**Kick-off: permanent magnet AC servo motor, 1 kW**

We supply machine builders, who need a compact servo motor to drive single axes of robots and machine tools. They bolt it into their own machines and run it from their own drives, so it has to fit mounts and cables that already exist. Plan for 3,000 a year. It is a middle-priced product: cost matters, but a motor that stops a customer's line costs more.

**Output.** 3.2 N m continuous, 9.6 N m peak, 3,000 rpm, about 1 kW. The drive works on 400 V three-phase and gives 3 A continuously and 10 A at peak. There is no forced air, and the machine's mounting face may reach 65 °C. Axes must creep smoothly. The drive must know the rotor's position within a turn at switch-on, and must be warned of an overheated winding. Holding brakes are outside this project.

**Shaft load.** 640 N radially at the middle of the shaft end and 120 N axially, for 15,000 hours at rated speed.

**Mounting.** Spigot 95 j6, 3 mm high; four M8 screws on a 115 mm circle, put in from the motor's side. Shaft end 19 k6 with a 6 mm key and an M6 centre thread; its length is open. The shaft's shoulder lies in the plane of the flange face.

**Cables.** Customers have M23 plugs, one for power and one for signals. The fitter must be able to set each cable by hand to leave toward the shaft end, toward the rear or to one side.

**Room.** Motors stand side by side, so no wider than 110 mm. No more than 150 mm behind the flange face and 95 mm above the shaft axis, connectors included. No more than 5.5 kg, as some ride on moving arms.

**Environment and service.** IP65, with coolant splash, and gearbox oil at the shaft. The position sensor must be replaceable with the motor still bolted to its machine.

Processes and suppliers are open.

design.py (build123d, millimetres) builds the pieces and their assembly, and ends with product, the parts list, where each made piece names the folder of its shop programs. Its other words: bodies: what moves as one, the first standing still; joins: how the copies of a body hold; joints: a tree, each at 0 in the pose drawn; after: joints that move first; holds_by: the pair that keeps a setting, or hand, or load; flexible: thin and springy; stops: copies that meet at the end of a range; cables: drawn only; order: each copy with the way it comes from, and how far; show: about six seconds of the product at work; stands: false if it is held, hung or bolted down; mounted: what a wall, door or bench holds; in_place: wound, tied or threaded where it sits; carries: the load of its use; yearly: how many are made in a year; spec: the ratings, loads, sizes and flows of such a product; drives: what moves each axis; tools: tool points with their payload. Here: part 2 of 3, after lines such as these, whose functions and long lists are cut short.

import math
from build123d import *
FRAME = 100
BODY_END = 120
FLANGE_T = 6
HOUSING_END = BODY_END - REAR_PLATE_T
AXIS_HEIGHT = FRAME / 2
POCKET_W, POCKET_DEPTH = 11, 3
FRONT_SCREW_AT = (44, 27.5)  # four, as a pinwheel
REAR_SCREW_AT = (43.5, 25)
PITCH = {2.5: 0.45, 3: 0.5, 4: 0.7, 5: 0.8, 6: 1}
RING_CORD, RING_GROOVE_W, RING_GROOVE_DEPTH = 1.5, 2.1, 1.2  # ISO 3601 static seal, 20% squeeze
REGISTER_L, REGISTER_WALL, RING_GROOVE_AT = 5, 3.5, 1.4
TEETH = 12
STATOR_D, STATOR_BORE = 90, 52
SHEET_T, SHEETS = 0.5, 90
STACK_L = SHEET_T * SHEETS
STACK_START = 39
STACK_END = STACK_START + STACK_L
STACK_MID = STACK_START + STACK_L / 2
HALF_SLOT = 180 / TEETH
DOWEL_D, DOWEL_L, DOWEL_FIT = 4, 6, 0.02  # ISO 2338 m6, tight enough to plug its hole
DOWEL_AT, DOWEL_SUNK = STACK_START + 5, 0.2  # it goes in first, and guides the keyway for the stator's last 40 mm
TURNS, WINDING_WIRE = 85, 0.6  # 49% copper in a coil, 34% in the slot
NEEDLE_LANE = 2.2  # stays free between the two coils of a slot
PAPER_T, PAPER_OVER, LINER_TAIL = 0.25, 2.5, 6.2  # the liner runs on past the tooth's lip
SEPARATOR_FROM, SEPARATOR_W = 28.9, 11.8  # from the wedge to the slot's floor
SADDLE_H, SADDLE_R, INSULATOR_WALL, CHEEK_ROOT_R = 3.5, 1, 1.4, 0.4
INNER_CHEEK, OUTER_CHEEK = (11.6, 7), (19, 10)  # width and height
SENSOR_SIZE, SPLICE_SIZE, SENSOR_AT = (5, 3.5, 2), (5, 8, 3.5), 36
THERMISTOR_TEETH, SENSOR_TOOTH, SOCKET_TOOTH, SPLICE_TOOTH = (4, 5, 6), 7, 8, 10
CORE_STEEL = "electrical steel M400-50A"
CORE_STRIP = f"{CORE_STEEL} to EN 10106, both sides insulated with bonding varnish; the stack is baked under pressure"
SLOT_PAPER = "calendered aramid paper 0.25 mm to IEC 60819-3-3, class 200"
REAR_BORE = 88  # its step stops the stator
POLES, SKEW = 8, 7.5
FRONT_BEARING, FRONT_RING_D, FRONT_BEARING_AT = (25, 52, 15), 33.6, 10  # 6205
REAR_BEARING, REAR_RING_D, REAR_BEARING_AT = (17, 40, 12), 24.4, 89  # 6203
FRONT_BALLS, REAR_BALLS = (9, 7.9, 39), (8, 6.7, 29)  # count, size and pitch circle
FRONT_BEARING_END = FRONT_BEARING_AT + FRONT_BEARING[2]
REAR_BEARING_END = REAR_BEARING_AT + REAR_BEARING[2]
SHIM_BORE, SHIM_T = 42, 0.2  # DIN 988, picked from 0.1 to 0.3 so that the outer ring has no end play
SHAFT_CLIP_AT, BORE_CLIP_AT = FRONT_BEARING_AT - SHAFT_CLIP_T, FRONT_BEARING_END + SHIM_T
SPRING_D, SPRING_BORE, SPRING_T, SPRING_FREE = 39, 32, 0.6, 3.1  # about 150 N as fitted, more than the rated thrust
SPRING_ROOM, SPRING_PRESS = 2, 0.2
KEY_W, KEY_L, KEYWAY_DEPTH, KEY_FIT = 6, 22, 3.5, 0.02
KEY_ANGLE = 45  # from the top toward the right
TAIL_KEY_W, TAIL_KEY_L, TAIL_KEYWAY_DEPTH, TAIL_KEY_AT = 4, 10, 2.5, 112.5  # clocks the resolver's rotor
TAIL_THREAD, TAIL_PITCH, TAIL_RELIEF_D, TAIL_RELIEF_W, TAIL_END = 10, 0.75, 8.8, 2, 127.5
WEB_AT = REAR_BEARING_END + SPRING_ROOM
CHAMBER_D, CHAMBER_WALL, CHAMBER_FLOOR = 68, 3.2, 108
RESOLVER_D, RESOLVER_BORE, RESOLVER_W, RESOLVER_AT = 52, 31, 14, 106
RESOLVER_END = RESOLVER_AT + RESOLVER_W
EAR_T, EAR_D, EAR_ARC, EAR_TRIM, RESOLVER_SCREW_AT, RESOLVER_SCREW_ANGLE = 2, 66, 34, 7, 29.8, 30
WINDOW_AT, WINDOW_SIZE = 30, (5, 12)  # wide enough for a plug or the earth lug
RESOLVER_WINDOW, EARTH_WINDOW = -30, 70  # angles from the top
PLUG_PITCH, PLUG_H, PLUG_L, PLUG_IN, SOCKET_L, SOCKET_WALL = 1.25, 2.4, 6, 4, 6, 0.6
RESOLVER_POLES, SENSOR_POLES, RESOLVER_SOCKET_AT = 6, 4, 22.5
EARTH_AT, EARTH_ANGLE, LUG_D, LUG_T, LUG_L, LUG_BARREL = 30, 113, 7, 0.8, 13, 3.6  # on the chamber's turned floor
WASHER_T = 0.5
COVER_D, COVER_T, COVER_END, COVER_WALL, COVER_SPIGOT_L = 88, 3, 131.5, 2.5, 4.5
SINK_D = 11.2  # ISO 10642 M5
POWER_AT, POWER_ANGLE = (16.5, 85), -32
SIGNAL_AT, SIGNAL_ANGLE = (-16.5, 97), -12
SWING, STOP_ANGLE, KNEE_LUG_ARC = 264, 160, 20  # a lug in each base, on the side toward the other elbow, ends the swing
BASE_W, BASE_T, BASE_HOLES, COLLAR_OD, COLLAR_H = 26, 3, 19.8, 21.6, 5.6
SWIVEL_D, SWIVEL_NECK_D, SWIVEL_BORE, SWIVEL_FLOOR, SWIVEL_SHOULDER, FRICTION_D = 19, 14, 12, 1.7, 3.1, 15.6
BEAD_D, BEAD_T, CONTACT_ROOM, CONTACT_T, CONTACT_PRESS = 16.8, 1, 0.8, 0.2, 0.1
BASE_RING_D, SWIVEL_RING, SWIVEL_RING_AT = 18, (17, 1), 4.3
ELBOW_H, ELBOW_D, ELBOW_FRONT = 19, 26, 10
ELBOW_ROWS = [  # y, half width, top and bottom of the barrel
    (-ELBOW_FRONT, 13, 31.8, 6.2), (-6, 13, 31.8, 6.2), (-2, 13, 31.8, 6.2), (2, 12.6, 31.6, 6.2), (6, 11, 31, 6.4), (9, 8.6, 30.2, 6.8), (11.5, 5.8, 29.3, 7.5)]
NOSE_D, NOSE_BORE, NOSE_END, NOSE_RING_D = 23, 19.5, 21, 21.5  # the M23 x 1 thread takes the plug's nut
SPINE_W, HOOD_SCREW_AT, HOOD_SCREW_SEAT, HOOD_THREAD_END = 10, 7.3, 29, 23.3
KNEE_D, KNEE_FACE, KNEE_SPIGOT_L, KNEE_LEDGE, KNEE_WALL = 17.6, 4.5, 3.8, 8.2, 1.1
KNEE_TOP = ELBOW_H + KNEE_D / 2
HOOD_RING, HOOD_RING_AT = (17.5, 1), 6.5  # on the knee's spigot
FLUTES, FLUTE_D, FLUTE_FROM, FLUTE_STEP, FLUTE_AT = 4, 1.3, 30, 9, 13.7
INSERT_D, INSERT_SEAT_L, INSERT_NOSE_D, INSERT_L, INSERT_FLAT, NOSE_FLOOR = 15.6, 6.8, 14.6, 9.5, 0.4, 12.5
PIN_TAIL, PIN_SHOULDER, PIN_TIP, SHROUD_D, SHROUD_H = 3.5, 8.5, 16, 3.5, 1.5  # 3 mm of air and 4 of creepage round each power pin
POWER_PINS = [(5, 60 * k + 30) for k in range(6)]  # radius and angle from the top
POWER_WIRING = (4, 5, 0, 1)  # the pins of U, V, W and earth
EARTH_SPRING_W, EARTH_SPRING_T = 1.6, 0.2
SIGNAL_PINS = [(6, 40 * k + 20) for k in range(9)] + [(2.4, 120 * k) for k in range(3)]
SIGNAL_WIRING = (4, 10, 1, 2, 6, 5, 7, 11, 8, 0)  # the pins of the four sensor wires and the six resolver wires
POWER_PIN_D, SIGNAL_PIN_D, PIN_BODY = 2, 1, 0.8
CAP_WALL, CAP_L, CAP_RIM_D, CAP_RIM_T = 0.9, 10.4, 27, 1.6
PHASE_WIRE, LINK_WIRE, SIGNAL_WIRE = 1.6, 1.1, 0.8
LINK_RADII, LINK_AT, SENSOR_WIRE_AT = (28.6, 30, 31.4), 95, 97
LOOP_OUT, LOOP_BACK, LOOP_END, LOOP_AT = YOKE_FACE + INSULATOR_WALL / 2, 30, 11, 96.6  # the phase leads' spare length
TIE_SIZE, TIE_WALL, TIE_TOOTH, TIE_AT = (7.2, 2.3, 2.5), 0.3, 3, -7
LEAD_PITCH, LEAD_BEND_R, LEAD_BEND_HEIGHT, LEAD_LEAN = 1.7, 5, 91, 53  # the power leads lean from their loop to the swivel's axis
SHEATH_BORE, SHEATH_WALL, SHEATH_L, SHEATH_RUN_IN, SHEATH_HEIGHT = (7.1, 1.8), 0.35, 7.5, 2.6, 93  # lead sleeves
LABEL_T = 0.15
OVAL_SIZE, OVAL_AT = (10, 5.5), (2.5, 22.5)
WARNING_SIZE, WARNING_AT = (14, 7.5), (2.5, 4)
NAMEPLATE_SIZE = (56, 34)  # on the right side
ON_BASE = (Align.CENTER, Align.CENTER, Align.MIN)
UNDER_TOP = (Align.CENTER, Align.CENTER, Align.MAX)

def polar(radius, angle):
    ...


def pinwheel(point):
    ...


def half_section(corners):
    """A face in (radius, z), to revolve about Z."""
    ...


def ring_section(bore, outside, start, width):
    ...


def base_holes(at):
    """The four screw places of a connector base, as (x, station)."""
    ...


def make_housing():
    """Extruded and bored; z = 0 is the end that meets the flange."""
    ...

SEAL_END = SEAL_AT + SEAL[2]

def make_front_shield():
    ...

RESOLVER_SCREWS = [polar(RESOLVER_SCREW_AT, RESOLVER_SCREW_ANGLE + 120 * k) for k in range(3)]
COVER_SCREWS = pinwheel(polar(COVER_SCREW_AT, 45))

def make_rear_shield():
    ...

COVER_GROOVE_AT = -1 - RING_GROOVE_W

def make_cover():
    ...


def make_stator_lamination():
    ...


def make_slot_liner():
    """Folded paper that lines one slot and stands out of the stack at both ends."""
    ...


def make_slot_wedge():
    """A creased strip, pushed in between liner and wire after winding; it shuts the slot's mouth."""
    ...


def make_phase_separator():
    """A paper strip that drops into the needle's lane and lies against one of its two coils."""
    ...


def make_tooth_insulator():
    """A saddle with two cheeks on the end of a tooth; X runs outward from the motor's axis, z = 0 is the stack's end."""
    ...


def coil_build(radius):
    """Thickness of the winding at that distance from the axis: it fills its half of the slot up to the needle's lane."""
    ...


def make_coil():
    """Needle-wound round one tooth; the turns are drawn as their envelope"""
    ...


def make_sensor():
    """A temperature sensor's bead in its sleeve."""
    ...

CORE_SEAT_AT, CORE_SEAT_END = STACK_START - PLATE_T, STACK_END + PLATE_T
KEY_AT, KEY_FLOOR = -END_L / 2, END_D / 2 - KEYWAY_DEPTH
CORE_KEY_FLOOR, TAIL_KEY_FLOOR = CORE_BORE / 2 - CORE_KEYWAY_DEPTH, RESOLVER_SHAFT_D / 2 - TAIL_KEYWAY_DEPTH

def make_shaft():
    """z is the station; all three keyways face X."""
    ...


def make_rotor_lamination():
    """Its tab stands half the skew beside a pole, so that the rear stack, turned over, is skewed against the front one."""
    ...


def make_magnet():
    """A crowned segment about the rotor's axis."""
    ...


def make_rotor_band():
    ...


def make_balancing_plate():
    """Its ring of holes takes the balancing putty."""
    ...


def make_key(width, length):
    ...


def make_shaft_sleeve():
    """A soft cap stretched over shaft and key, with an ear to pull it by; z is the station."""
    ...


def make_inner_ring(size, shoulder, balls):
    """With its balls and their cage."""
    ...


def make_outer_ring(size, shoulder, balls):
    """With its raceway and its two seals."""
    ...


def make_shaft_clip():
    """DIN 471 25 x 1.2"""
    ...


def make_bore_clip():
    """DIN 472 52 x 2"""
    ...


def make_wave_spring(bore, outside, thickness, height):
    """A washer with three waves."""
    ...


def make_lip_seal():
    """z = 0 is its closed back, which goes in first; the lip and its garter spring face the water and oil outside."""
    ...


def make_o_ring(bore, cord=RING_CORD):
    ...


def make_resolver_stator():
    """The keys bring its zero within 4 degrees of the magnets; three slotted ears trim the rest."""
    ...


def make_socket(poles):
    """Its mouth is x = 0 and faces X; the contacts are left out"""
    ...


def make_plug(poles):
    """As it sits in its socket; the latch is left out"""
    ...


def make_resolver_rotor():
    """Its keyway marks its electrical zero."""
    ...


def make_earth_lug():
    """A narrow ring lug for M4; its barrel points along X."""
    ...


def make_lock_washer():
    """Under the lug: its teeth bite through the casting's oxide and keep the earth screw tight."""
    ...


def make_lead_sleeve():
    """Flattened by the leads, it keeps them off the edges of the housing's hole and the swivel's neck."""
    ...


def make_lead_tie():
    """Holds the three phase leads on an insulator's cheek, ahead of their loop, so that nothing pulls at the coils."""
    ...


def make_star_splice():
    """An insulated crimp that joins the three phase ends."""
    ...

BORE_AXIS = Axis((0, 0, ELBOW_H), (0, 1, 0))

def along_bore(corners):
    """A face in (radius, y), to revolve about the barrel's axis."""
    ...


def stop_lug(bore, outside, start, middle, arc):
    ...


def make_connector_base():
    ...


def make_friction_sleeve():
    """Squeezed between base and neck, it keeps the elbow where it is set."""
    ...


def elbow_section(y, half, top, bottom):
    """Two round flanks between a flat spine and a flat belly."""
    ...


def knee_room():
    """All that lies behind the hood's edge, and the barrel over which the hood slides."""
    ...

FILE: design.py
def elbow_column():
    """Round, with a flat behind the nose's ring."""
    with BuildPart() as column:
        with BuildSketch(Plane.XY.offset(COLLAR_H)):
            Circle(COLLAR_OD / 2)
            with Locations((0, 0.4 - ELBOW_FRONT)):
                Rectangle(ELBOW_D, ELBOW_D, align=(Align.CENTER, Align.MAX), mode=Mode.SUBTRACT)
        extrude(amount=ELBOW_H - COLLAR_H)
    return column.part


def make_connector_knee():
    """A closed elbow from the swivel's neck to the spigot that holds the insert; the hood's edge and screw lie outside its seals."""
    column, room = elbow_column(), knee_room()
    neck, journal, way, tip = SWIVEL_NECK_D / 2, SWIVEL_D / 2 - 0.05, SWIVEL_BORE / 2, -KNEE_FACE - KNEE_SPIGOT_L
    bead = -CONTACT_ROOM - BEAD_T
    with BuildPart() as knee:
        revolve(along_bore([(0, -KNEE_FACE), (KNEE_D / 2, -KNEE_FACE), (KNEE_D / 2, ELBOW_D), (0, ELBOW_D)]), BORE_AXIS)
        Cylinder(COLLAR_OD / 2, 2 * ELBOW_H, align=ON_BASE, mode=Mode.INTERSECT)
        add(column)
        add(room, mode=Mode.INTERSECT)
        revolve(along_bore([(0, tip), (KNEE_D / 2 - 0.3, tip), (KNEE_D / 2, tip + 0.6), (KNEE_D / 2, -KNEE_FACE), (0, -KNEE_FACE)]), BORE_AXIS)
        # Swivel neck with its rolled bead, stop lug and ring groove
        revolve(half_section([(0, bead), (BEAD_D / 2, bead), (BEAD_D / 2, -CONTACT_ROOM), (neck, -CONTACT_ROOM), (neck, SWIVEL_SHOULDER),
                              (journal, SWIVEL_SHOULDER), (journal, COLLAR_H), (0, COLLAR_H)]), Axis.Z)
        add(stop_lug(SWIVEL_NECK_D - 1, SWIVEL_D - 0.2, SWIVEL_FLOOR + 0.1, -90, KNEE_LUG_ARC))
        revolve(ring_section(SWIVEL_D - 1.6, SWIVEL_D, SWIVEL_RING_AT - 0.7, 1.4), Axis.Z, mode=Mode.SUBTRACT)
        # Insert seat and wire way
        extrude(Pos(0, -KNEE_FACE, ELBOW_H) * Rot(90, 0, 0) * insert_section(), KNEE_SPIGOT_L, dir=(0, -1, 0), mode=Mode.SUBTRACT)
        with BuildSketch(Plane.XY.offset(ELBOW_H)):
            with BuildLine():
                wall = Polyline((0, way + 0.3), (0, -KNEE_FACE), (INSERT_NOSE_D / 2, -KNEE_FACE), (INSERT_NOSE_D / 2, -1))
                TangentArc(wall @ 1, wall @ 0, tangent=(0, 1))
            make_face()
        revolve(axis=BORE_AXIS, mode=Mode.SUBTRACT)
        with Locations((0, 0, KNEE_LEDGE - KNEE_WALL)):
            Cylinder(way, ELBOW_H, align=UNDER_TOP, mode=Mode.SUBTRACT)
        with BuildSketch():
            Circle(way)
            with Locations((0, KNEE_WALL - KNEE_FACE)):
                Rectangle(ELBOW_D, ELBOW_D, align=(Align.CENTER, Align.MAX), mode=Mode.SUBTRACT)
        extrude(amount=ELBOW_H, mode=Mode.SUBTRACT)
        with Locations((0, HOOD_SCREW_AT, HOOD_THREAD_END)):
            Cylinder(2.5 / 2, ELBOW_H, align=ON_BASE, mode=Mode.SUBTRACT)
    return knee.part


def make_connector_hood():
    """Nose and fluted barrel. It slides on from the front, over the wired insert and the knee's spigot, and one screw locks it."""
    sections, column, room = [elbow_section(*row) for row in ELBOW_ROWS], elbow_column(), knee_room()
    shoulder, tip, ring = -KNEE_FACE - INSERT_SEAT_L, -KNEE_FACE - KNEE_SPIGOT_L, KNEE_D / 2 + 0.8 * HOOD_RING[1]
    with BuildPart() as hood:
        loft(sections)
        for angle in (way * (FLUTE_FROM + k * FLUTE_STEP) for k in range(FLUTES) for way in (1, -1)):
            with BuildSketch(Plane.XZ.offset(ELBOW_FRONT - 0.8)):
                with Locations(Pos(0, ELBOW_H) * Pos(polar(FLUTE_AT - abs(angle) / 130, 90 + angle))):
                    Circle(FLUTE_D / 2)
        extrude(amount=-2 * ELBOW_FRONT, mode=Mode.SUBTRACT)
        add(column)
        add(room, mode=Mode.SUBTRACT)
        revolve(along_bore([(0, -NOSE_END), (NOSE_D / 2 - 0.5, -NOSE_END), (NOSE_D / 2, 0.5 - NOSE_END), (NOSE_D / 2, -ELBOW_FRONT - 1.7),
                            (NOSE_RING_D / 2, -ELBOW_FRONT - 1.7), (NOSE_RING_D / 2, -ELBOW_FRONT), (0, -ELBOW_FRONT)]), BORE_AXIS)
        # Mouth, the shoulder that holds the insert, and the spigot's seat with its ring groove
        revolve(along_bore([
            (0, -NOSE_END), (NOSE_BORE / 2, -NOSE_END), (NOSE_BORE / 2, -NOSE_FLOOR), (INSERT_NOSE_D / 2, -NOSE_FLOOR), (INSERT_NOSE_D / 2, shoulder),
            (INSERT_D / 2, shoulder), (INSERT_D / 2, tip), (KNEE_D / 2, tip), (KNEE_D / 2, -HOOD_RING_AT - 0.7), (ring, -HOOD_RING_AT - 0.7),
            (ring, 0.7 - HOOD_RING_AT), (KNEE_D / 2, 0.7 - HOOD_RING_AT), (KNEE_D / 2, -KNEE_FACE), (0, -KNEE_FACE)]), BORE_AXIS, mode=Mode.SUBTRACT)
        with Locations((0, 1 - NOSE_END, ELBOW_H + NOSE_BORE / 2)):
            Box(1.5, NOSE_END - NOSE_FLOOR - 1, 1.6, align=(Align.CENTER, Align.MIN, Align.CENTER))  # keys the plug
        with Locations((0, HOOD_SCREW_AT, HOOD_SCREW_SEAT)):
            Cylinder(5.4 / 2, 5, align=ON_BASE, mode=Mode.SUBTRACT)
            Cylinder(2.7 / 2, 5, align=UNDER_TOP, mode=Mode.SUBTRACT)
    return hood.part


def pin_places(pins):
    """(x, z) of each contact, from the middle of the insert."""
    return [polar(radius, angle)[::-1] for radius, angle in pins]


def insert_section():
    """Round, with a flat below that clocks the insert in the knee."""
    with BuildSketch() as section:
        Circle(INSERT_D / 2)
        with Locations((0, INSERT_FLAT - INSERT_D / 2)):
            Rectangle(INSERT_D, INSERT_D, align=(Align.CENTER, Align.MAX), mode=Mode.SUBTRACT)
    return section.sketch.face()


def make_insert(pins, pin_d, power=False):
    """The contact carrier; z runs toward the mouth. The pins' tails lie deep in their chambers."""
    section = insert_section()
    with BuildPart() as insert:
        extrude(section, INSERT_SEAT_L, dir=(0, 0, 1))
        Cylinder(INSERT_NOSE_D / 2, INSERT_L, align=ON_BASE)
        with Locations(pin_places(pins)):
            if power:
                Cylinder(SHROUD_D / 2, INSERT_L + SHROUD_H, align=ON_BASE)
            Cylinder((pin_d + PIN_BODY) / 2, PIN_SHOULDER, align=ON_BASE, mode=Mode.SUBTRACT)
            Cylinder(pin_d / 2, PIN_TIP, align=ON_BASE, mode=Mode.SUBTRACT)
        if power:
            with Locations(pin_places(pins)[POWER_WIRING[-1]]):
                Box(INSERT_D, EARTH_SPRING_W, INSERT_SEAT_L - 0.3, align=(Align.MIN, Align.CENTER, Align.MIN), mode=Mode.SUBTRACT)
    return insert.part


def make_earth_spring():
    """A leaf in the power insert: its foot lies on the earth pin, its crest presses on the knee's bore."""
    foot, crest = POWER_PINS[0][0] + (POWER_PIN_D + PIN_BODY) / 2, INSERT_D / 2 + CONTACT_PRESS - EARTH_SPRING_T
    line = [(foot, INSERT_SEAT_L - 0.3), (foot, 4.5), (crest, 2.2), (crest, 1.6), (crest - 0.6, 0.4)]
    with BuildPart() as spring:
        extrude(half_section(line + [(x + EARTH_SPRING_T, z) for x, z in line[::-1]]), EARTH_SPRING_W / 2, both=True)
    return spring.part


def make_pin(d):
    body = (d + PIN_BODY) / 2
    with BuildPart() as pin:
        revolve(half_section([(0, PIN_TAIL), (body, PIN_TAIL), (body, PIN_SHOULDER), (d / 2, PIN_SHOULDER), (d / 2, PIN_TIP - d / 2), (d / 5, PIN_TIP), (0, PIN_TIP)]), Axis.Z)
    return pin.part


def make_dust_cap():
    """z = 0 is the inside of its floor, and the skirt points to -z."""
    skirt, top = NOSE_D / 2 + CAP_WALL, CAP_WALL + 0.4
    with BuildPart() as cap:
        revolve(half_section([
            (0, 0), (NOSE_D / 2 - 0.03, 0), (NOSE_D / 2 - 0.03, top - CAP_L + 0.5), (NOSE_D / 2 + 0.3, top - CAP_L), (skirt, top - CAP_L), (skirt, top - CAP_RIM_T),
            (CAP_RIM_D / 2, top - CAP_RIM_T, 0.6), (CAP_RIM_D / 2, top, 0.6), (NOSE_D / 2, top), (NOSE_D / 2 - 1, CAP_WALL), (1, CAP_WALL), (0.7, top - 0.1), (0, top - 0.1)]), Axis.Z)
    return cap.part


# ---------------------------------------------------------------- labels and fasteners

def make_label(size, oval=False):
    with BuildPart() as label:
        with BuildSketch():
            if oval:
                Ellipse(size[0] / 2, size[1] / 2)
            else:
                RectangleRounded(*size, 0.5)
        extrude(amount=LABEL_T)
    return label.part


def shank(d, length):
    return [(0, -length), (0.38 * d, -length), (d / 2, 0.12 * d - length)]


def make_button_screw(d, length):
    """ISO 7380"""
    head, high, key = {2.5: (4.7, 1.3, 1.5), 3: (5.7, 1.65, 2), 4: (7.6, 2.2, 2.5), 5: (9.5, 2.75, 3)}[d]
    with BuildPart() as screw:
        with BuildSketch(Plane.XZ):
            with BuildLine():
                side = Polyline((0.2 * head, high), (0, high), *shank(d, length), (d / 2, 0), (head / 2, 0), (head / 2, 0.15 * high))
                RadiusArc(side @ 0, side @ 1, 0.6 * head)
            make_face()
        revolve(axis=Axis.Z)
        with BuildSketch(Plane.XY.offset(high)):
            RegularPolygon(key / 2, 6, major_radius=False)
        extrude(amount=-0.6 * high, mode=Mode.SUBTRACT)
    return screw.part


def make_sunk_screw(length):
    """ISO 10642 M5"""
    with BuildPart() as screw:
        revolve(half_section([*shank(5, length), (5 / 2, (5 - SINK_D) / 2), (SINK_D / 2, 0), (0, 0)]), Axis.Z)
        with BuildSketch():
            RegularPolygon(3 / 2, 6, major_radius=False)
        extrude(amount=-2.2, mode=Mode.SUBTRACT)
    return screw.part


def make_washer(bore, outside, thickness):
    with BuildPart() as washer:
        revolve(ring_section(bore, outside, 0, thickness), Axis.Z)
    return washer.part


def make_tail_nut():
    """ISO 4035 M10 x 0.75"""
    with BuildPart() as nut:
        with BuildSketch():
            RegularPolygon(16 / 2, 6, major_radius=False)
        extrude(amount=5)
        revolve(half_section([(TAIL_THREAD / 2, 0), (8, 0), (9.3, 1), (9.3, 4), (8, 5), (TAIL_THREAD / 2, 5)]), Axis.Z, mode=Mode.INTERSECT)
    return nut.part


def make_dowel():
    with BuildPart() as dowel:
        Cylinder(DOWEL_D / 2, DOWEL_L, align=ON_BASE)
        chamfer(dowel.edges().filter_by(GeomType.CIRCLE), 0.3)
    return dowel.part


# ---------------------------------------------------------------- places

def on_axis(station, angle=0.0):
    """On the motor's axis, turned from the top toward the right."""
    return Plane((0, station, AXIS_HEIGHT), x_dir=(0, 0, 1), z_dir=(0, 1, 0)).location * Rot(0, 0, angle)


def on_coil_head(tooth, radius):
    """On the sloping rear head of that tooth's coil."""
    return on_axis(STACK_END + SADDLE_H + coil_build(radius), 2 * HALF_SLOT * tooth) * Pos(radius, 0, 0) * Rot(0, -HALF_SLOT, 0)


FLIP = Rot(180, 0, 0)
TOOTH_ANGLES = [2 * HALF_SLOT * k for k in range(TEETH)]
ROTOR_ROWS = [(STACK_START, KEY_ANGLE - SKEW / 2), (STACK_MID, KEY_ANGLE + SKEW / 2)]  # a north pole lies over the keyway
STACK_WAYS = [Pos(), Pos(0, 0, SHEET_T) * FLIP]
BASE_ANGLES = [0, 180]
BASES = [Pos(*at, FRAME) * Rot(0, 0, angle) for at, angle in zip((POWER_AT, SIGNAL_AT), BASE_ANGLES)]
ELBOWS = [Pos(*at, FRAME) * Rot(0, 0, angle) for at, angle in ((POWER_AT, POWER_ANGLE), (SIGNAL_AT, SIGNAL_ANGLE))]
INSERTS = [elbow * Pos(0, -KNEE_FACE, ELBOW_H) * Rot(90, 0, 0) for elbow in ELBOWS]
SHEATHS = [Pos(POWER_AT[0], LOOP_AT, LEAD_BEND_HEIGHT) * Rot(LEAD_LEAN, 0, 0) * Pos(0, 0, SHEATH_RUN_IN), Pos(*SIGNAL_AT, SHEATH_HEIGHT)]
TIE = on_axis(STACK_END + OUTER_CHEEK[1] + TIE_SIZE[0] / 2, TOOTH_ANGLES[TIE_TOOTH]) * Pos(LOOP_OUT, TIE_AT, 0) * Rot(-90, 0, 90)
EARTH = on_axis(CHAMBER_FLOOR + WASHER_T, EARTH_ANGLE) * Pos(EARTH_AT, 0, 0) * Rot(0, 0, -90 - math.degrees(math.asin(LUG_L / 2 / EARTH_AT)))
RESOLVER_SOCKET = on_axis(RESOLVER_END, RESOLVER_WINDOW) * Pos(RESOLVER_SOCKET_AT, 0, 0)
SENSOR_SOCKET = on_coil_head(SOCKET_TOOTH, SENSOR_AT) * Rot(0, 0, 90) * Pos(SOCKET_L / 2, 0, 0)

if __name__ == "__main__":
    stator_sheet, rotor_sheet, magnet = make_stator_lamination(), make_rotor_lamination(), make_magnet()
    liner, wedge, separator = make_slot_liner(), make_slot_wedge(), make_phase_separator()
    insulator, coil, sensor = make_tooth_insulator(), make_coil(), make_sensor()
    plate, base, friction_sleeve, cap = make_balancing_plate(), make_connector_base(), make_friction_sleeve(), make_dust_cap()
    knee, hood = make_connector_knee(), make_connector_hood()
    contact_ring = make_wave_spring(SWIVEL_NECK_D + 0.2, BEAD_D, CONTACT_T, CONTACT_ROOM + CONTACT_PRESS)
    power_pin, signal_pin = make_pin(POWER_PIN_D), make_pin(SIGNAL_PIN_D)
    base_ring, swivel_ring, hood_ring, nose_ring = make_o_ring(BASE_RING_D), make_o_ring(*SWIVEL_RING), make_o_ring(*HOOD_RING), make_o_ring(NOSE_RING_D)
    front_screw, rear_screw, cover_screw = make_button_screw(5, 12), make_sunk_screw(16), make_button_screw(4, 10)
    small_screw, hood_screw, small_washer = make_button_screw(3, 6), make_button_screw(2.5, 5), make_washer(3.2, 7, WASHER_T)
    lead_sleeve = make_lead_sleeve()
    ring_middle = RING_GROOVE_AT + RING_GROOVE_W / 2
    assembly = Compound(children=[
        on_axis(FLANGE_T) * make_housing(),  # Housing-1
        on_axis(0) * make_front_shield(),  # Front shield-1
        on_axis(HOUSING_END) * make_rear_shield(),  # Rear shield-1
        on_axis(BODY_END) * make_cover(),  # Resolver cover-1
        *[on_axis(POCKET_DEPTH) * Pos(p) * FLIP * front_screw for p in pinwheel(FRONT_SCREW_AT)],  # Front screw
        *[on_axis(BODY_END) * Pos(p) * rear_screw for p in pinwheel(REAR_SCREW_AT)],  # Rear screw
        *[on_axis(BODY_END + COVER_T) * Pos(p) * cover_screw for p in COVER_SCREWS],  # Cover screw
        on_axis(FLANGE_T + ring_middle) * make_o_ring(STATOR_D - 2 * RING_CORD),  # Front O-ring-1
        on_axis(HOUSING_END - ring_middle) * make_o_ring(REAR_BORE - 2 * RING_CORD),  # Rear O-ring-1
        on_axis(BODY_END + COVER_GROOVE_AT + RING_GROOVE_W / 2) * make_o_ring(CHAMBER_D - 2 * RING_CORD),  # Cover O-ring-1
        *[on_axis(STACK_START + k * SHEET_T) * stator_sheet for k in range(SHEETS)],  # Stator lamination
        *[on_axis(STACK_START - PAPER_OVER, a + HALF_SLOT) * liner for a in TOOTH_ANGLES],  # Slot liner
        *[on_axis(z, a) * turn * insulator for z, turn in ((STACK_START, FLIP), (STACK_END, Pos())) for a in TOOTH_ANGLES],  # Tooth insulator
        *[on_axis(STACK_MID, a) * coil for a in TOOTH_ANGLES],  # Coil
        *[on_axis(STACK_START - PAPER_OVER, a + HALF_SLOT) * wedge for a in TOOTH_ANGLES],  # Slot wedge
        *[on_axis(STACK_MID, a + HALF_SLOT) * Pos(SEPARATOR_FROM + SEPARATOR_W / 2, -NEEDLE_LANE / 2, 0) * Rot(-90, 0, 0) * separator for a in TOOTH_ANGLES],  # Phase separator
        *[on_coil_head(k, SENSOR_AT) * sensor for k in THERMISTOR_TEETH],  # Thermistor
        on_coil_head(SENSOR_TOOTH, SENSOR_AT) * make_sensor(),  # Temperature sensor-1
        on_coil_head(SPLICE_TOOTH, SENSOR_AT) * make_star_splice(),  # Star splice-1
        SENSOR_SOCKET * make_socket(SENSOR_POLES),  # Sensor socket-1
        SENSOR_SOCKET * make_plug(SENSOR_POLES),  # Sensor plug-1
        TIE * make_lead_tie(),  # Lead tie-1
        *[place * lead_sleeve for place in SHEATHS],  # Lead sleeve
        Pos(0, DOWEL_AT, DOWEL_SUNK) * make_dowel(),  # Stator dowel-1
        on_axis(0, KEY_ANGLE) * make_shaft(),  # Shaft-1
        on_axis(KEY_AT, KEY_ANGLE) * Plane.YZ.offset(KEY_FLOOR).location * make_key(KEY_W, KEY_L),  # Key-1
        on_axis(TAIL_KEY_AT, KEY_ANGLE) * Plane.YZ.offset(TAIL_KEY_FLOOR).location * make_key(TAIL_KEY_W, TAIL_KEY_L),  # Resolver key-1
        on_axis(0, KEY_ANGLE) * make_shaft_sleeve(),  # Shaft sleeve-1
        *[on_axis(z + k * SHEET_T, a) * way * rotor_sheet for (z, a), way in zip(ROTOR_ROWS, STACK_WAYS) for k in range(SHEETS // 2)],  # Rotor lamination
        *[on_axis(z, a + 360 / POLES * k) * magnet for z, a in ROTOR_ROWS for k in range(POLES)],  # Magnet
        on_axis(STACK_START) * make_rotor_band(),  # Rotor band-1
        *[on_axis(z) * plate for z in (CORE_SEAT_AT, STACK_END)],  # Balancing plate
        on_axis(FRONT_BEARING_AT) * make_inner_ring(FRONT_BEARING, FRONT_RING_D, FRONT_BALLS),  # Front bearing inner ring-1
        on_axis(FRONT_BEARING_AT) * make_outer_ring(FRONT_BEARING, FRONT_RING_D, FRONT_BALLS),  # Front bearing outer ring-1
        on_axis(REAR_BEARING_AT) * make_inner_ring(REAR_BEARING, REAR_RING_D, REAR_BALLS),  # Rear bearing inner ring-1
        on_axis(REAR_BEARING_AT) * make_outer_ring(REAR_BEARING, REAR_RING_D, REAR_BALLS),  # Rear bearing outer ring-1
        on_axis(SHAFT_CLIP_AT) * make_shaft_clip(),  # Shaft circlip-1
        on_axis(FRONT_BEARING_END) * make_washer(SHIM_BORE, FRONT_BEARING[1] - 0.1, SHIM_T),  # Bearing shim-1
        on_axis(BORE_CLIP_AT) * make_bore_clip(),  # Bore circlip-1
        on_axis(REAR_BEARING_END - SPRING_PRESS) * make_wave_spring(SPRING_BORE, SPRING_D, SPRING_T, SPRING_ROOM + SPRING_PRESS),  # Wave spring-1
        on_axis(SEAL_END) * FLIP * make_lip_seal(),  # Lip seal-1
        on_axis(RESOLVER_AT) * make_resolver_stator(),  # Resolver stator-1
        RESOLVER_SOCKET * make_socket(RESOLVER_POLES),  # Resolver socket-1
        RESOLVER_SOCKET * make_plug(RESOLVER_POLES),  # Resolver plug-1
        on_axis(RESOLVER_AT, KEY_ANGLE) * make_resolver_rotor(),  # Resolver rotor-1
        on_axis(RESOLVER_END) * make_washer(10.5, 20, WASHER_T),  # Tail spring washer-1
        on_axis(RESOLVER_END + WASHER_T) * make_tail_nut(),  # Tail nut-1
        *[on_axis(CHAMBER_FLOOR + EAR_T) * Pos(p) * small_washer for p in RESOLVER_SCREWS],  # Resolver washer
        *[on_axis(CHAMBER_FLOOR + EAR_T + WASHER_T) * Pos(p) * small_screw for p in RESOLVER_SCREWS],  # Resolver screw
        EARTH * make_earth_lug(),  # Earth lug-1
        EARTH * Pos(0, 0, -WASHER_T) * make_lock_washer(),  # Earth washer-1
        EARTH * Pos(0, 0, LUG_T) * make_button_screw(4, 6),  # Earth screw-1
        *[place * base for place in BASES],  # Connector base
        *[place * Pos(0, 0, RING_GROOVE_DEPTH - RING_CORD / 2) * base_ring for place in BASES],  # Base O-ring
        *[Pos(x, y, FRAME + BASE_T) * small_screw for at in (POWER_AT, SIGNAL_AT) for x, y in base_holes(at)],  # Base screw
        *[place * friction_sleeve for place in BASES],  # Friction sleeve
        *[place * knee for place in ELBOWS],  # Connector knee
        *[place * Pos(0, 0, SWIVEL_RING_AT) * swivel_ring for place in ELBOWS],  # Swivel O-ring
        *[place * Pos(0, 0, -CONTACT_ROOM) * contact_ring for place in ELBOWS],  # Contact ring
        *[place * hood for place in ELBOWS],  # Connector hood
        *[place * Pos(0, -HOOD_RING_AT, ELBOW_H) * Rot(90, 0, 0) * hood_ring for place in ELBOWS],  # Hood O-ring
        *[place * Pos(0, HOOD_SCREW_AT, HOOD_SCREW_SEAT) * hood_screw for place in ELBOWS],  # Hood screw
        *[place * Pos(0, -ELBOW_FRONT - 0.85, ELBOW_H) * Rot(90, 0, 0) * nose_ring for place in ELBOWS],  # Nose O-ring
        INSERTS[0] * make_insert(POWER_PINS, POWER_PIN_D, power=True),  # Power insert-1
        INSERTS[0] * make_earth_spring(),  # Earth spring-1
        INSERTS[1] * make_insert(SIGNAL_PINS, SIGNAL_PIN_D),  # Signal insert-1
        *[INSERTS[0] * Pos(p) * power_pin for p in pin_places(POWER_PINS)],  # Power pin
        *[INSERTS[1] * Pos(p) * signal_pin for p in pin_places(SIGNAL_PINS)],  # Signal pin
        *[place * Pos(0, -NOSE_END, ELBOW_H) * Rot(90, 0, 0) * cap for place in ELBOWS],  # Dust cap
        Pos(*OVAL_AT, FRAME) * make_label(OVAL_SIZE, oval=True),  # Inspection label-1
        Pos(*WARNING_AT, FRAME) * make_label(WARNING_SIZE),  # Warning label-1
        Plane.YZ.offset(FRAME / 2).location * Pos(BODY_END / 2, AXIS_HEIGHT) * make_label(NAMEPLATE_SIZE),  # Nameplate-1
    ])


# ---------------------------------------------------------------- wiring

def point(place, *xyz):
    return (place * Pos(*xyz)).position


def around(radius, angle, station):
    return point(on_axis(station, angle), radius, 0, 0)


def sweep_round(radius, first, last, station):
    """Corners of a run round the axis, from one angle to another."""
    steps = math.ceil(abs(last - first) / 25)
    return [around(radius, first + (last - first) * k / steps, station) for k in range(steps + 1)]


def wire(d, colour, corners, elbow="frame"):
    """A wire along straight runs whose corners are rounded as widely as the runs allow; above the base it turns with the elbow."""
    ways = [(b - a).normalized() for a, b in zip(corners, corners[1:])]
    bends = [0, *[math.tan(math.radians(a.get_angle(b)) / 2) for a, b in zip(ways, ways[1:])], 0]
    room = [(b - a).length / max(p + q, 1e-9) for a, b, p, q in zip(corners, corners[1:], bends, bends[1:])]
    through = [(corners[0], ways[0])]
    for k in range(1, len(ways)):
        cut = bends[k] * min(room[k - 1], room[k], LEAD_BEND_R)
        through += [(corners[k] - ways[k - 1] * cut, ways[k - 1]), (corners[k] + ways[k] * cut, ways[k])]
    through.append((corners[-1], ways[-1]))
    through = [(p, way) for (p, way), (q, _) in zip(through, through[1:]) if (p - q).length > 0.3] + through[-1:]
    return {"d": d, "finish": f"{colour} plastic",
            "through": [[elbow if p.Z > FRAME + COLLAR_H else "frame", [round(v, 2) for v in p], [round(v, 3) for v in way]] for p, way in through]}


def to_pin(connector, lane, place):
    """Along a lane of that connector's sleeve, up its neck and into the chamber of a pin."""
    sheath, insert, run = SHEATHS[connector], INSERTS[connector], KNEE_FACE + 0.8 + place[1] / 4
    return [point(sheath, *lane, -SHEATH_RUN_IN), point(sheath, *lane, SHEATH_L + SHEATH_RUN_IN), point(insert, *place, -run), point(insert, *place, PIN_TAIL)]


def pole(socket, poles, k, x):
    """A point in line with one contact of a socket."""
    return point(socket, x, (k - (poles - 1) / 2) * PLUG_PITCH, SOCKET_WALL + PLUG_H / 2 - 0.25)


def coil_end(tooth, radius, side):
    return point(on_coil_head(tooth, radius), 0, 1.5 * side, 0)


def above(end, station):
    return Vector(end.X, station, end.Z)


def coil_links():
    """Four coils in series make a phase, on teeth k, k + 3, k + 6 and k + 9; the last ends meet in the star splice."""
    links = []
    for tooth in range(TEETH - 3):
        radius, angle = LINK_RADII[tooth % 3], TOOTH_ANGLES[tooth]
        first, last = coil_end(tooth, radius, 1), coil_end(tooth + 3, radius, -1)
        links.append(wire(LINK_WIRE, "#b8733a", [first, above(first, LINK_AT), *sweep_round(radius, angle + 24, angle + 66, LINK_AT), above(last, LINK_AT), last]))
    splice, (deep, wide, high) = on_coil_head(SPLICE_TOOTH, SENSOR_AT), SPLICE_SIZE
    for side in (-1, 1):
        tooth = SPLICE_TOOTH + side
        end = point(splice, 0, side * wide / 2, high / 2)
        links.append(wire(LINK_WIRE, "#b8733a", [coil_end(tooth, LINK_RADII[tooth % 3], -side) if side < 0 else coil_end(tooth, SENSOR_AT, -1),
                                                 point(splice, -1, side * (wide / 2 + 6), high / 2), end]))
    links.append(wire(LINK_WIRE, "#b8733a", [coil_end(SPLICE_TOOTH, LINK_RADII[0], 1), point(splice, -deep / 2, 1.5, high / 2)]))
    return links


def power_leads():
    """U, V and W go from the first coil of each phase through the tie, turn in a loop and rise to their pins; earth comes from its lug through a window."""
    pins, leads = [pin_places(POWER_PINS)[k] for k in POWER_WIRING], []
    lanes = [((k - 1.5) * LEAD_PITCH, 0) for k in range(4)]
    feet = [Vector(POWER_AT[0] + x, LOOP_AT, LEAD_BEND_HEIGHT - drop) for (x, _), drop in zip(lanes, (15, 12, 9, 6))]
    for tooth, colour in enumerate(("black", "brown", "grey")):
        station, start = LOOP_AT + (2 - tooth) * LEAD_PITCH, coil_end(tooth, SENSOR_AT, 1 if tooth == 1 else -1)
        tie = on_axis(station, TOOTH_ANGLES[TIE_TOOTH])
        out = [around(LOOP_OUT + 0.5, angle + 17, station) for angle in range(round(TOOTH_ANGLES[tooth]), 50, 20)]
        loop = [point(tie, LOOP_OUT, TIE_AT - 3, 0), point(tie, LOOP_OUT, LOOP_END, 0), point(tie, LOOP_BACK, LOOP_END, 0), *sweep_round(LOOP_BACK, 82, 58 - 4 * (2 - tooth), station)]
        leads.append(wire(PHASE_WIRE, colour, [start, *out, *loop, feet[tooth], *to_pin(0, lanes[tooth], pins[tooth])], "power elbow"))
    barrel, under_web = LUG_BARREL / 2 + 0.1, WEB_AT - PHASE_WIRE + 0.4
    corners = [point(EARTH, LUG_L, 0, barrel), around(WINDOW_AT, EARTH_WINDOW + 7, CHAMBER_FLOOR + WASHER_T + barrel), around(WINDOW_AT, EARTH_WINDOW - 5, under_web),
               around(WINDOW_AT + 4, EARTH_WINDOW - 28, under_web), feet[3], *to_pin(0, lanes[3], pins[3])]
    return [*leads, wire(PHASE_WIRE, "#9acd32", corners, "power elbow")]

def sensor_leads():
    """On the stator: the thermistors in series, and the chain's ends and the temperature sensor's two wires to their socket."""
    (_, wide, high), leads = SENSOR_SIZE, []
    beads = [on_coil_head(k, SENSOR_AT) for k in THERMISTOR_TEETH]
    for one, other in zip(beads, beads[1:]):
        leads.append(wire(SIGNAL_WIRE, "blue", [point(one, 0, wide / 2, high / 2), point(other, 0, -wide / 2, high / 2)]))
    for k, tooth, out in ((0, THERMISTOR_TEETH[0], 1.9), (3, THERMISTOR_TEETH[2], -1.9)):
        start, angle = point(on_coil_head(tooth, SENSOR_AT), out, 0, high), TOOTH_ANGLES[tooth]
        run = sweep_round(SENSOR_AT + out, angle + 10, TOOTH_ANGLES[SENSOR_TOOTH] + 5, SENSOR_WIRE_AT)
        leads.append(wire(SIGNAL_WIRE, "blue", [start, *run, *(pole(SENSOR_SOCKET, SENSOR_POLES, k, -SOCKET_L - x) for x in (4, 0))]))
    for k, out, colour in ((1, 0.6, "brown"), (2, -0.6, "white")):
        start = point(on_coil_head(SENSOR_TOOTH, SENSOR_AT), out, wide / 2, high / 2)
        leads.append(wire(SIGNAL_WIRE, colour, [start, *(pole(SENSOR_SOCKET, SENSOR_POLES, k, -SOCKET_L - x) for x in (4, 0))]))
    return leads


def signal_leads():
    """The signal insert is wired on the bench: four wires end in the sensor plug, six in the resolver plug."""
    pins, leads, back = [pin_places(SIGNAL_PINS)[k] for k in SIGNAL_WIRING], [], PLUG_L - PLUG_IN
    for k, colour in enumerate(("blue", "brown", "white", "blue")):
        run = sweep_round(SENSOR_AT + (1.5 - k) * PLUG_PITCH, TOOTH_ANGLES[SOCKET_TOOTH] + 32, 323, SENSOR_WIRE_AT)
        corners = [*(pole(SENSOR_SOCKET, SENSOR_POLES, k, back + x) for x in (0, 3)), *run, *to_pin(1, (k - 2.5, -SIGNAL_WIRE / 2), pins[k])]
        leads.append(wire(SIGNAL_WIRE, colour, corners, "signal elbow"))
    for k, colour in enumerate(("red", "black", "yellow", "blue", "orange", "white")):
        start, turn = (pole(RESOLVER_SOCKET, RESOLVER_POLES, k, x) for x in (back, WINDOW_AT - 1 - RESOLVER_SOCKET_AT))
        corners = [start, turn, above(turn, SIGNAL_AT[1] + SIGNAL_WIRE + 0.5), *to_pin(1, (k - 2.5, SIGNAL_WIRE / 2), pins[SENSOR_POLES + k])]
        leads.append(wire(SIGNAL_WIRE, colour, corners, "signal elbow"))
    return leads


# ---------------------------------------------------------------- the product

def copies(name, last, first=1):
    return [f"{name}-{k}" for k in range(first, last + 1)]


def put(names, way=None, travel=15):
    return {"put": [names] if isinstance(names, str) else names, **({"from": list(way), "travel": travel} if way else {})}


def stacked(name, first, last):
    """Laminations go on one after the other."""
    return [put(f"{name}-{first}"), *[put(sheet, REAR, 2) for sheet in copies(name, last, first + 1)]]


def bonded(name, first, last):
    sheets = copies(name, last, first)
    return [[a, b, "glue"] for a, b in zip(sheets, sheets[1:])]


def elbow_parts(k, insert, pins):
    names = ("Connector knee", "Connector hood", "Hood screw", "Swivel O-ring", "Contact ring", "Hood O-ring", "Nose O-ring", "Dust cap")
    return [f"{name}-{k}" for name in names] + [*insert, *pins]


def fit_connector(k, insert, pins):
    """The leads come out of the knee's spigot, and go back into their loop as the insert is seated; the hood then moves no wire."""
    mouth = tuple(INSERTS[k - 1].z_axis.direction)
    inward = [-v for v in mouth]
    return [
        put(f"Lead sleeve-{k}", tuple(SHEATHS[k - 1].z_axis.direction), 20),
        {"group": f"socket {k}", "steps": [
            put([f"{name}-{k}" for name in ("Connector base", "Friction sleeve", "Connector knee", "Swivel O-ring", "Contact ring")]), put(f"Base O-ring-{k}", DOWN, 5)]},
        put(f"@socket {k}", UP), put(copies("Base screw", 4 * k, 4 * k - 3), UP, 35),
        {"group": f"insert {k}", "steps": [put(insert), put(pins, inward, 18)]}, put(f"@insert {k}", mouth, 10),
        {"group": f"hood {k}", "steps": [put(f"Connector hood-{k}"), put(f"Hood O-ring-{k}", inward, 20), put(f"Nose O-ring-{k}", mouth)]},
        put(f"@hood {k}", mouth, 33), put(f"Hood screw-{k}", UP), put(f"Dust cap-{k}", mouth)]


def swing(k, angle):
    """From stop to stop, as measured from the angle at which that elbow is set."""
    first = (STOP_ANGLE + BASE_ANGLES[k] + 90 + (360 - SWING) / 2 - angle) % 360 - 360
    return [first, first + SWING]


FRONT, REAR, UP, DOWN, RIGHT = (0, -1, 0), (0, 1, 0), (0, 0, 1), (0, 0, -1), (1, 0, 0)
ROW = SHEETS // 2
POWER_CONTACTS, SIGNAL_CONTACTS = copies("Power pin", len(POWER_PINS)), copies("Signal pin", len(SIGNAL_PINS))
HEAD_PARTS = [*zip(copies("Thermistor", 3), THERMISTOR_TEETH), ("Temperature sensor-1", SENSOR_TOOTH), ("Sensor socket-1", SOCKET_TOOTH), ("Star splice-1", SPLICE_TOOTH)]
POWER_INSERT, SIGNAL_INSERT = ["Power insert-1", "Earth spring-1"], ["Signal insert-1"]
POWER_SWING, SIGNAL_SWING = swing(0, POWER_ANGLE), swing(1, SIGNAL_ANGLE)
KEY_SIDE = (math.sin(math.radians(KEY_ANGLE)), 0, math.cos(math.radians(KEY_ANGLE)))
RATED_TORQUE, PEAK_TORQUE, RATED_RPM = 3.2, 9.6, 3000
RADIAL_LOAD, AXIAL_LOAD = 640, 120
BLACK = "#1c1d20 paint"
CONNECTOR = "M23 rotatable angled receptacle, IP67, with swivel stop and shell contact"
POWER_CARRIER = "M23 power connector insert, 6 poles, 630 V 28 A, earth pin bonded to the shell"
RESOLVER = "frameless resolver size 21, 2 poles, 7 V 10 kHz, with keyway and socket"
LOCATING_BEARING, FLOATING_BEARING = "sealed deep groove ball bearing 25x52x15, 6205-2RS C3", "sealed deep groove ball bearing 17x40x12, 6203-2RS C3"

product = {
    "name": "Permanent magnet AC servo motor, 100 mm frame",
    "yearly": 3000,
    "pieces": {
        "Housing": {"folder": "housing", "material": "aluminium 6063-T6", "finish": BLACK},
        "Front shield": {"folder": "front_shield", "material": "aluminium A380", "finish": BLACK},
        "Rear shield": {"folder": "rear_shield", "material": "aluminium A380", "finish": BLACK},
        "Resolver cover": {"folder": "resolver_cover", "material": "aluminium A380", "finish": BLACK},
        "Stator lamination": {"folder": "stator_lamination", "material": CORE_STEEL, "stock": CORE_STRIP, "finish": "steel"},
        "Rotor lamination": {"folder": "rotor_lamination", "material": CORE_STEEL, "stock": CORE_STRIP, "finish": "steel"},
        "Slot liner": {"folder": "slot_liner", "material": "card", "stock": SLOT_PAPER, "finish": "#efe6c8 plastic"},
        "Phase separator": {"folder": "phase_separator", "material": "card", "stock": SLOT_PAPER, "finish": "#efe6c8 plastic"},
        "Tooth insulator": {"folder": "tooth_insulator", "material": "PPS-GF40", "finish": "#b9a57c plastic"},
        "Shaft": {"folder": "shaft", "material": "steel C45", "finish": "steel"},
        "Balancing plate": {"folder": "balancing_plate", "material": "aluminium 6061-T6", "finish": "aluminium"},
        "Coil": {"bought": f"enamelled copper winding wire {WINDING_WIRE} mm, class H, 11.1 m for {TURNS} turns", "material": "copper", "finish": "copper", "grams": 28.9},
        "Slot wedge": {"bought": "creased aramid slot wedge 7 x 0.3, class H, cut to 50", "finish": "#efe6c8 plastic", "grams": 0.1},
        "Magnet": {"bought": "NdFeB N38UH arc magnet, crowned, 16 x 3.2 x 22.5", "finish": "nickel", "grams": 7.2},
        "Rotor band": {"bought": "resin-bonded glass banding tape 0.3 mm", "finish": "#c9b458 plastic", "grams": 4},
        "Thermistor": {"bought": "PTC thermistor 130 C, DIN 44081", "finish": "blue plastic", "grams": 0.08},
        "Temperature sensor": {"bought": "silicon temperature sensor KTY84-130", "finish": "green plastic", "grams": 0.08},
        "Star splice": {"bought": "insulated closed-end crimp splice, 2.5 mm2, 150 C", "finish": "white plastic", "grams": 0.6},
        "Sensor socket": {"bought": "keyed wire socket, 4 poles, pitch 1.25, 150 C", "material": "PPS-GF40", "finish": "black plastic", "grams": 0.2},
        "Sensor plug": {"bought": "keyed latching plug, 4 poles, pitch 1.25, 150 C", "material": "PPS-GF40", "finish": "black plastic", "grams": 0.15},
        "Stator dowel": {"bought": "ISO2338 4x6"},
        "Key": {"bought": "parallel key DIN 6885 A 6x6x22", "material": "steel C45", "finish": "steel", "grams": 6},
        "Resolver key": {"bought": "parallel key DIN 6885 A 4x4x10", "material": "steel C45", "finish": "steel", "grams": 1.1},
        "Shaft sleeve": {"bought": "soft protective cap for a 19 mm keyed shaft", "material": "TPE", "finish": "#e0b400 plastic", "grams": 5},
        "Front bearing inner ring": {"bought": LOCATING_BEARING, "material": "bearing steel 100Cr6", "finish": "steel", "grams": 62},
        "Front bearing outer ring": {"bought": LOCATING_BEARING, "material": "bearing steel 100Cr6", "finish": "steel", "grams": 68},
        "Rear bearing inner ring": {"bought": FLOATING_BEARING, "material": "bearing steel 100Cr6", "finish": "steel", "grams": 30},
        "Rear bearing outer ring": {"bought": FLOATING_BEARING, "material": "bearing steel 100Cr6", "finish": "steel", "grams": 35},
        "Shaft circlip": {"bought": "circlip DIN 471 25x1.2", "material": "spring steel", "finish": "blackened steel", "flexible": True, "grams": 2},
        "Bore circlip": {"bought": "circlip DIN 472 52x2", "material": "spring steel", "finish": "blackened steel", "flexible": True, "grams": 8},
        "Bearing shim": {"bought": "shim ring DIN 988 42x52x0.2", "material": "spring steel", "finish": "steel", "grams": 1.1},
        "Wave spring": {"bought": f"wave spring washer {SPRING_D}x{SPRING_BORE}x{SPRING_T} for a 40 mm bearing, free height {SPRING_FREE}, 150 N at {SPRING_ROOM} mm",
                        "material": "spring steel", "finish": "blackened steel", "flexible": True, "grams": 1.9},
        "Lip seal": {"bought": "radial shaft seal DIN 3760 A 24x40x7, stainless garter spring", "material": "rubber FKM", "finish": "#4a2f25 rubber", "grams": 8},
        "Front O-ring": {"bought": "ORING 87x1.5", "material": "rubber FKM"},
        "Rear O-ring": {"bought": "ORING 85x1.5", "material": "rubber FKM"},
        "Cover O-ring": {"bought": "ORING 65x1.5", "material": "rubber FKM"},
        "Resolver stator": {"bought": RESOLVER, "finish": "steel", "grams": 140},
        "Resolver socket": {"bought": RESOLVER, "material": "PPS-GF40", "finish": "black plastic", "grams": 0.3},
        "Resolver plug": {"bought": "keyed latching plug, 6 poles, pitch 1.25, 150 C", "material": "PPS-GF40", "finish": "black plastic", "grams": 0.2},
        "Lead tie": {"bought": "braided glass lacing tape 2.5 mm, class H", "finish": "white plastic", "grams": 0.05},
        "Lead sleeve": {"bought": "glass-silicone sleeving 5 mm, 180 C", "material": "silicone", "finish": "#b5482a rubber", "grams": 0.15},
        "Resolver rotor": {"bought": RESOLVER, "finish": "steel", "grams": 55},
        "Tail spring washer": {"bought": "DIN137 M10"},
        "Tail nut": {"bought": "ISO4035 M10x0.75"},
        "Resolver washer": {"bought": "ISO7089 M3"},
        "Resolver screw": {"bought": "ISO7380 M3x6"},
        "Earth lug": {"bought": "narrow ring terminal for M4, 7 mm wide, 0.5 to 1 mm2", "material": "copper", "finish": "tin", "grams": 0.7},
        "Earth washer": {"bought": "toothed contact washer 4.3x7x0.5", "material": "spring steel", "finish": "zinc steel", "grams": 0.1},
        "Earth screw": {"bought": "ISO7380 M4x6"},
        "Front screw": {"bought": "ISO7380 M5x12", "finish": "blackened steel"},
        "Rear screw": {"bought": "ISO10642 M5x16", "finish": "blackened steel"},
        "Cover screw": {"bought": "ISO7380 M4x10", "finish": "blackened steel"},
        "Base screw": {"bought": "ISO7380 M3x6", "finish": "stainless steel"},
        "Connector base": {"bought": CONNECTOR, "material": "zinc", "finish": "nickel", "grams": 12},
        "Connector knee": {"bought": CONNECTOR, "material": "zinc", "finish": "nickel", "grams": 26,
                           "threads": [{"male": False, "d": 2.5, "pitch": PITCH[2.5], "from": [0, HOOD_SCREW_AT, KNEE_TOP], "to": [0, HOOD_SCREW_AT, HOOD_THREAD_END]}]},
        "Friction sleeve": {"bought": CONNECTOR, "material": "PA6", "finish": "white plastic", "grams": 0.2},
        "Swivel O-ring": {"bought": CONNECTOR, "material": "rubber FKM", "finish": "black rubber", "grams": 0.1},
        "Contact ring": {"bought": CONNECTOR, "material": "phosphor bronze", "finish": "nickel", "flexible": True, "grams": 0.1},
        "Connector hood": {"bought": "M23 x 1 front shell of the angled receptacle, IP67", "material": "zinc", "finish": "nickel", "grams": 34},
        "Hood O-ring": {"bought": "ORING 17.5x1", "material": "rubber FKM"},
        "Hood screw": {"bought": "ISO7380 M2.5x5", "finish": "stainless steel"},
        "Base O-ring": {"bought": "ORING 18x1.5", "material": "rubber FKM"},
        "Nose O-ring": {"bought": "ORING 21.5x1.5", "material": "rubber FKM"},  # keeps the plug's nut from shaking loose
        "Power insert": {"bought": POWER_CARRIER, "material": "PA6-GF30 V0", "finish": "orange plastic", "grams": 2},
        "Earth spring": {"bought": POWER_CARRIER, "material": "phosphor bronze", "finish": "tin", "flexible": True, "grams": 0.02},
        "Signal insert": {"bought": "M23 signal connector insert, 12 poles, 160 V 7 A", "material": "PA6-GF30 V0", "finish": "green plastic", "grams": 2},
        "Power pin": {"bought": "crimp contact pin 2 mm, 28 A", "material": "brass C360", "finish": "gold", "grams": 0.6},
        "Signal pin": {"bought": "crimp contact pin 1 mm, 7 A", "material": "brass C360", "finish": "gold", "grams": 0.2},
        "Dust cap": {"bought": "push-on dust cap for M23", "material": "LDPE", "finish": "#dcdcda plastic", "grams": 1.2},
        "Inspection label": {"bought": "self-adhesive oval label", "finish": "#8fd13a plastic", "grams": 0.01},
        "Warning label": {"bought": "self-adhesive label 14 x 7.5", "finish": "white plastic", "grams": 0.02},
        "Nameplate": {"bought": "self-adhesive foil rating plate 56 x 34", "finish": "aluminium", "grams": 0.5},
    },
    "bodies": {
        "frame": ["Housing-1"],
        "rotor": ["Shaft-1", "Key-1", "Resolver key-1", "Shaft sleeve-1", *copies("Rotor lamination", SHEETS), *copies("Magnet", 2 * POLES), "Rotor band-1", *copies("Balancing plate", 2),
                  "Front bearing inner ring-1", "Rear bearing inner ring-1", "Shaft circlip-1", "Resolver rotor-1", "Tail spring washer-1", "Tail nut-1"],
        "power elbow": elbow_parts(1, POWER_INSERT, POWER_CONTACTS),
        "signal elbow": elbow_parts(2, SIGNAL_INSERT, SIGNAL_CONTACTS),
    },
    # The screws, the earth screw apart, and the tail nut are locked with threadlocker, which is not listed
    "joins": [
        *bonded("Stator lamination", 1, SHEETS), *[[sheet, "Housing-1", "press"] for sheet in copies("Stator lamination", SHEETS)],
        ["Stator lamination-1", "Housing-1", "glue"], [f"Stator lamination-{SHEETS}", "Housing-1", "glue"], ["Stator dowel-1", "Housing-1", "press"],
        *[[liner, f"Coil-{k + 1}", "glue"] for k, liner in enumerate(copies("Slot liner", TEETH))],
        *[[wedge, liner, "glue"] for wedge, liner in zip(copies("Slot wedge", TEETH), copies("Slot liner", TEETH))],
        *[[strip, f"Coil-{k + 1}", "glue"] for k, strip in enumerate(copies("Phase separator", TEETH))],
        *[[saddle, f"Stator lamination-{1 if k < TEETH else SHEETS}", "glue"] for k, saddle in enumerate(copies("Tooth insulator", 2 * TEETH))],
        *[[coil, f"Tooth insulator-{k + 1}", "glue"] for k, coil in enumerate(copies("Coil", TEETH))],
        *[[name, f"Coil-{tooth + 1}", "glue"] for name, tooth in HEAD_PARTS],
        *bonded("Rotor lamination", 1, ROW), *bonded("Rotor lamination", ROW + 1, SHEETS),
        *[[name, "Shaft-1", "press"] for name in (*copies("Rotor lamination", SHEETS), *copies("Balancing plate", 2), "Key-1", "Resolver key-1", "Shaft sleeve-1",
                                                  "Front bearing inner ring-1", "Rear bearing inner ring-1")],
        *[[magnet, f"Rotor lamination-{ROW // 2 + ROW * (k // POLES)}", "glue"] for k, magnet in enumerate(copies("Magnet", 2 * POLES))],
        *[["Rotor band-1", magnet, "glue"] for magnet in copies("Magnet", 2 * POLES)],
        ["Balancing plate-1", "Rotor lamination-1", "glue"], ["Balancing plate-2", f"Rotor lamination-{SHEETS}", "glue"],
        ["Shaft circlip-1", "Shaft-1", "snap"], ["Bore circlip-1", "Front shield-1", "snap"], ["Lip seal-1", "Front shield-1", "press"],
        ["Lead tie-1", f"Tooth insulator-{TEETH + TIE_TOOTH + 1}", "glue"],  # set in the impregnating resin
        # The pins and the two small plugs are latched by lances
        ["Sensor plug-1", "Sensor socket-1", "press"], ["Resolver plug-1", "Resolver socket-1", "press"],
        ["Power insert-1", "Connector knee-1", "press"], ["Signal insert-1", "Connector knee-2", "press"],
        *[[pin, "Power insert-1", "press"] for pin in POWER_CONTACTS], *[[pin, "Signal insert-1", "press"] for pin in SIGNAL_CONTACTS],
        *[[f"Dust cap-{k}", f"Connector hood-{k}", "press"] for k in (1, 2)],
        *[[label, "Housing-1", "glue"] for label in ("Inspection label-1", "Warning label-1", "Nameplate-1")], ["Warning label-1", "Front shield-1", "glue"],
    ],
    "joints": [
        {"name": "shaft", "type": "hinge", "on": "frame", "moves": "rotor", "at": [0, FRONT_BEARING_AT + FRONT_BEARING[2] / 2, AXIS_HEIGHT], "axis": [0, 1, 0]},
        # An elbow reaches both of its stops once its neighbour is turned out of the way
        {"name": "power swivel", "type": "hinge", "on": "frame", "moves": "power elbow", "at": [*POWER_AT, FRAME + BASE_T], "axis": [0, 0, 1],
         "range": POWER_SWING, "after": {"signal swivel": sum(SIGNAL_SWING) / 2}, "holds_by": ["Friction sleeve-1", "Connector knee-1"]},
        {"name": "signal swivel", "type": "hinge", "on": "frame", "moves": "signal elbow", "at": [*SIGNAL_AT, FRAME + BASE_T], "axis": [0, 0, 1],
         "range": SIGNAL_SWING, "after": {"power swivel": sum(POWER_SWING) / 2}, "holds_by": ["Friction sleeve-2", "Connector knee-2"]},
    ],
    "stops": [
        *[{"joint": "power swivel", "at": end, "between": ["Connector knee-1", "Connector base-1"]} for end in POWER_SWING],
        *[{"joint": "signal swivel", "at": end, "between": ["Connector knee-2", "Connector base-2"]} for end in SIGNAL_SWING],
    ],
    "drives": [{"joint": "shaft", "by": ["Coil-1", "Magnet-1"], "rated": RATED_TORQUE, "peak": PEAK_TORQUE, "speed": 6 * RATED_RPM, "brake": False}],
    "tools": [{"on": "Shaft-1", "at": [0, KEY_AT, AXIS_HEIGHT], "payload_kg": round(RADIAL_LOAD / 9.81)}],  # the radial load on the shaft end, as a mass
    # The inverter, with fuses, current limit, safe torque off and the stop circuit, stands in a cabinet of its own; the wires end at the two connectors.
    # Motor rail: 3 x 400 V from the inverter, 3 A rated, 10 A peak; power pins U, V, W (28 A), 0.75 mm2 ETFE leads, four coils a phase, star splice.
    # Earth: power pin PE, 0.75 mm2 lead, ring lug under its own screw, on a toothed washer on the turned, unpainted floor of the resolver's chamber.
    # The earth spring bonds that pin to the power elbow; a contact ring bonds each elbow, and so its cable's screen, to a base on an unpainted pad. The two brake pins stay free.
    # Resolver rail: 7 V, 10 kHz, 50 mA from the inverter; six wires for reference, sine and cosine go from the signal pins to the resolver plug.
    # Sensor rail: 2.5 V, 2 mA from the inverter, through the sensor plug; two wires for the KTY84 (winding temperature), two for the three PTCs in series (trip at 130 C).
    # The phase leads' loop gives 30 mm for crimping; an elbow's twist from stop to stop takes 3 mm.
    "cables": [*power_leads(), *coil_links(), *sensor_leads(), *signal_leads()],
    "order": [
        {"group": "stator", "steps": [
            *stacked("Stator lamination", 1, SHEETS),
            put(copies("Slot liner", TEETH), REAR, STACK_L + 5),
            put(copies("Tooth insulator", TEETH), FRONT), put(copies("Tooth insulator", 2 * TEETH, TEETH + 1), REAR),
            *[{"put": [coil], "in_place": "wound"} for coil in copies("Coil", TEETH)],
            put(copies("Slot wedge", TEETH), REAR, STACK_L + 15), put(copies("Phase separator", TEETH), REAR, STACK_L + 20),
            put([name for name, _ in HEAD_PARTS], REAR), put("Lead tie-1", REAR)]},
        put("Housing-1"), put("Stator dowel-1", DOWN), put("@stator", FRONT, STACK_END + 15),
        {"group": "front stack", "steps": stacked("Rotor lamination", 1, ROW)},
        {"group": "rear stack", "steps": stacked("Rotor lamination", ROW + 1, SHEETS)},
        {"group": "rotor", "steps": [
            put("Shaft-1"), put("Balancing plate-1", REAR, 100),
            put("@front stack", REAR, 95), put(copies("Magnet", POLES), REAR, 30),
            put("@rear stack", REAR, 75), put(copies("Magnet", 2 * POLES, POLES + 1), REAR, 30),
            put("Balancing plate-2", REAR, 50), {"put": ["Rotor band-1"], "in_place": "wound"},
            put(["Rear bearing inner ring-1", "Rear bearing outer ring-1"], REAR, 45), put("Resolver key-1", KEY_SIDE, 5)]},
        {"group": "drive end", "steps": [
            put("Front shield-1"), put(["Front bearing inner ring-1", "Front bearing outer ring-1"], REAR, 25),
            put("Bearing shim-1", REAR), put("Bore circlip-1", REAR), put("Front O-ring-1", REAR, 25),
            put("@rotor", REAR, 60), put("Shaft circlip-1", FRONT, 40)]},
        put("@drive end", FRONT, TAIL_END), put(copies("Front screw", 4), FRONT, 20),
        # Both connectors are wired while the rear end is open
        *fit_connector(2, SIGNAL_INSERT, SIGNAL_CONTACTS), *fit_connector(1, POWER_INSERT, POWER_CONTACTS),
        {"put": ["Sensor plug-1"], "path": [list(SENSOR_SOCKET.x_axis.direction * (PLUG_IN + 0.5)), [0, 25, 0]]},
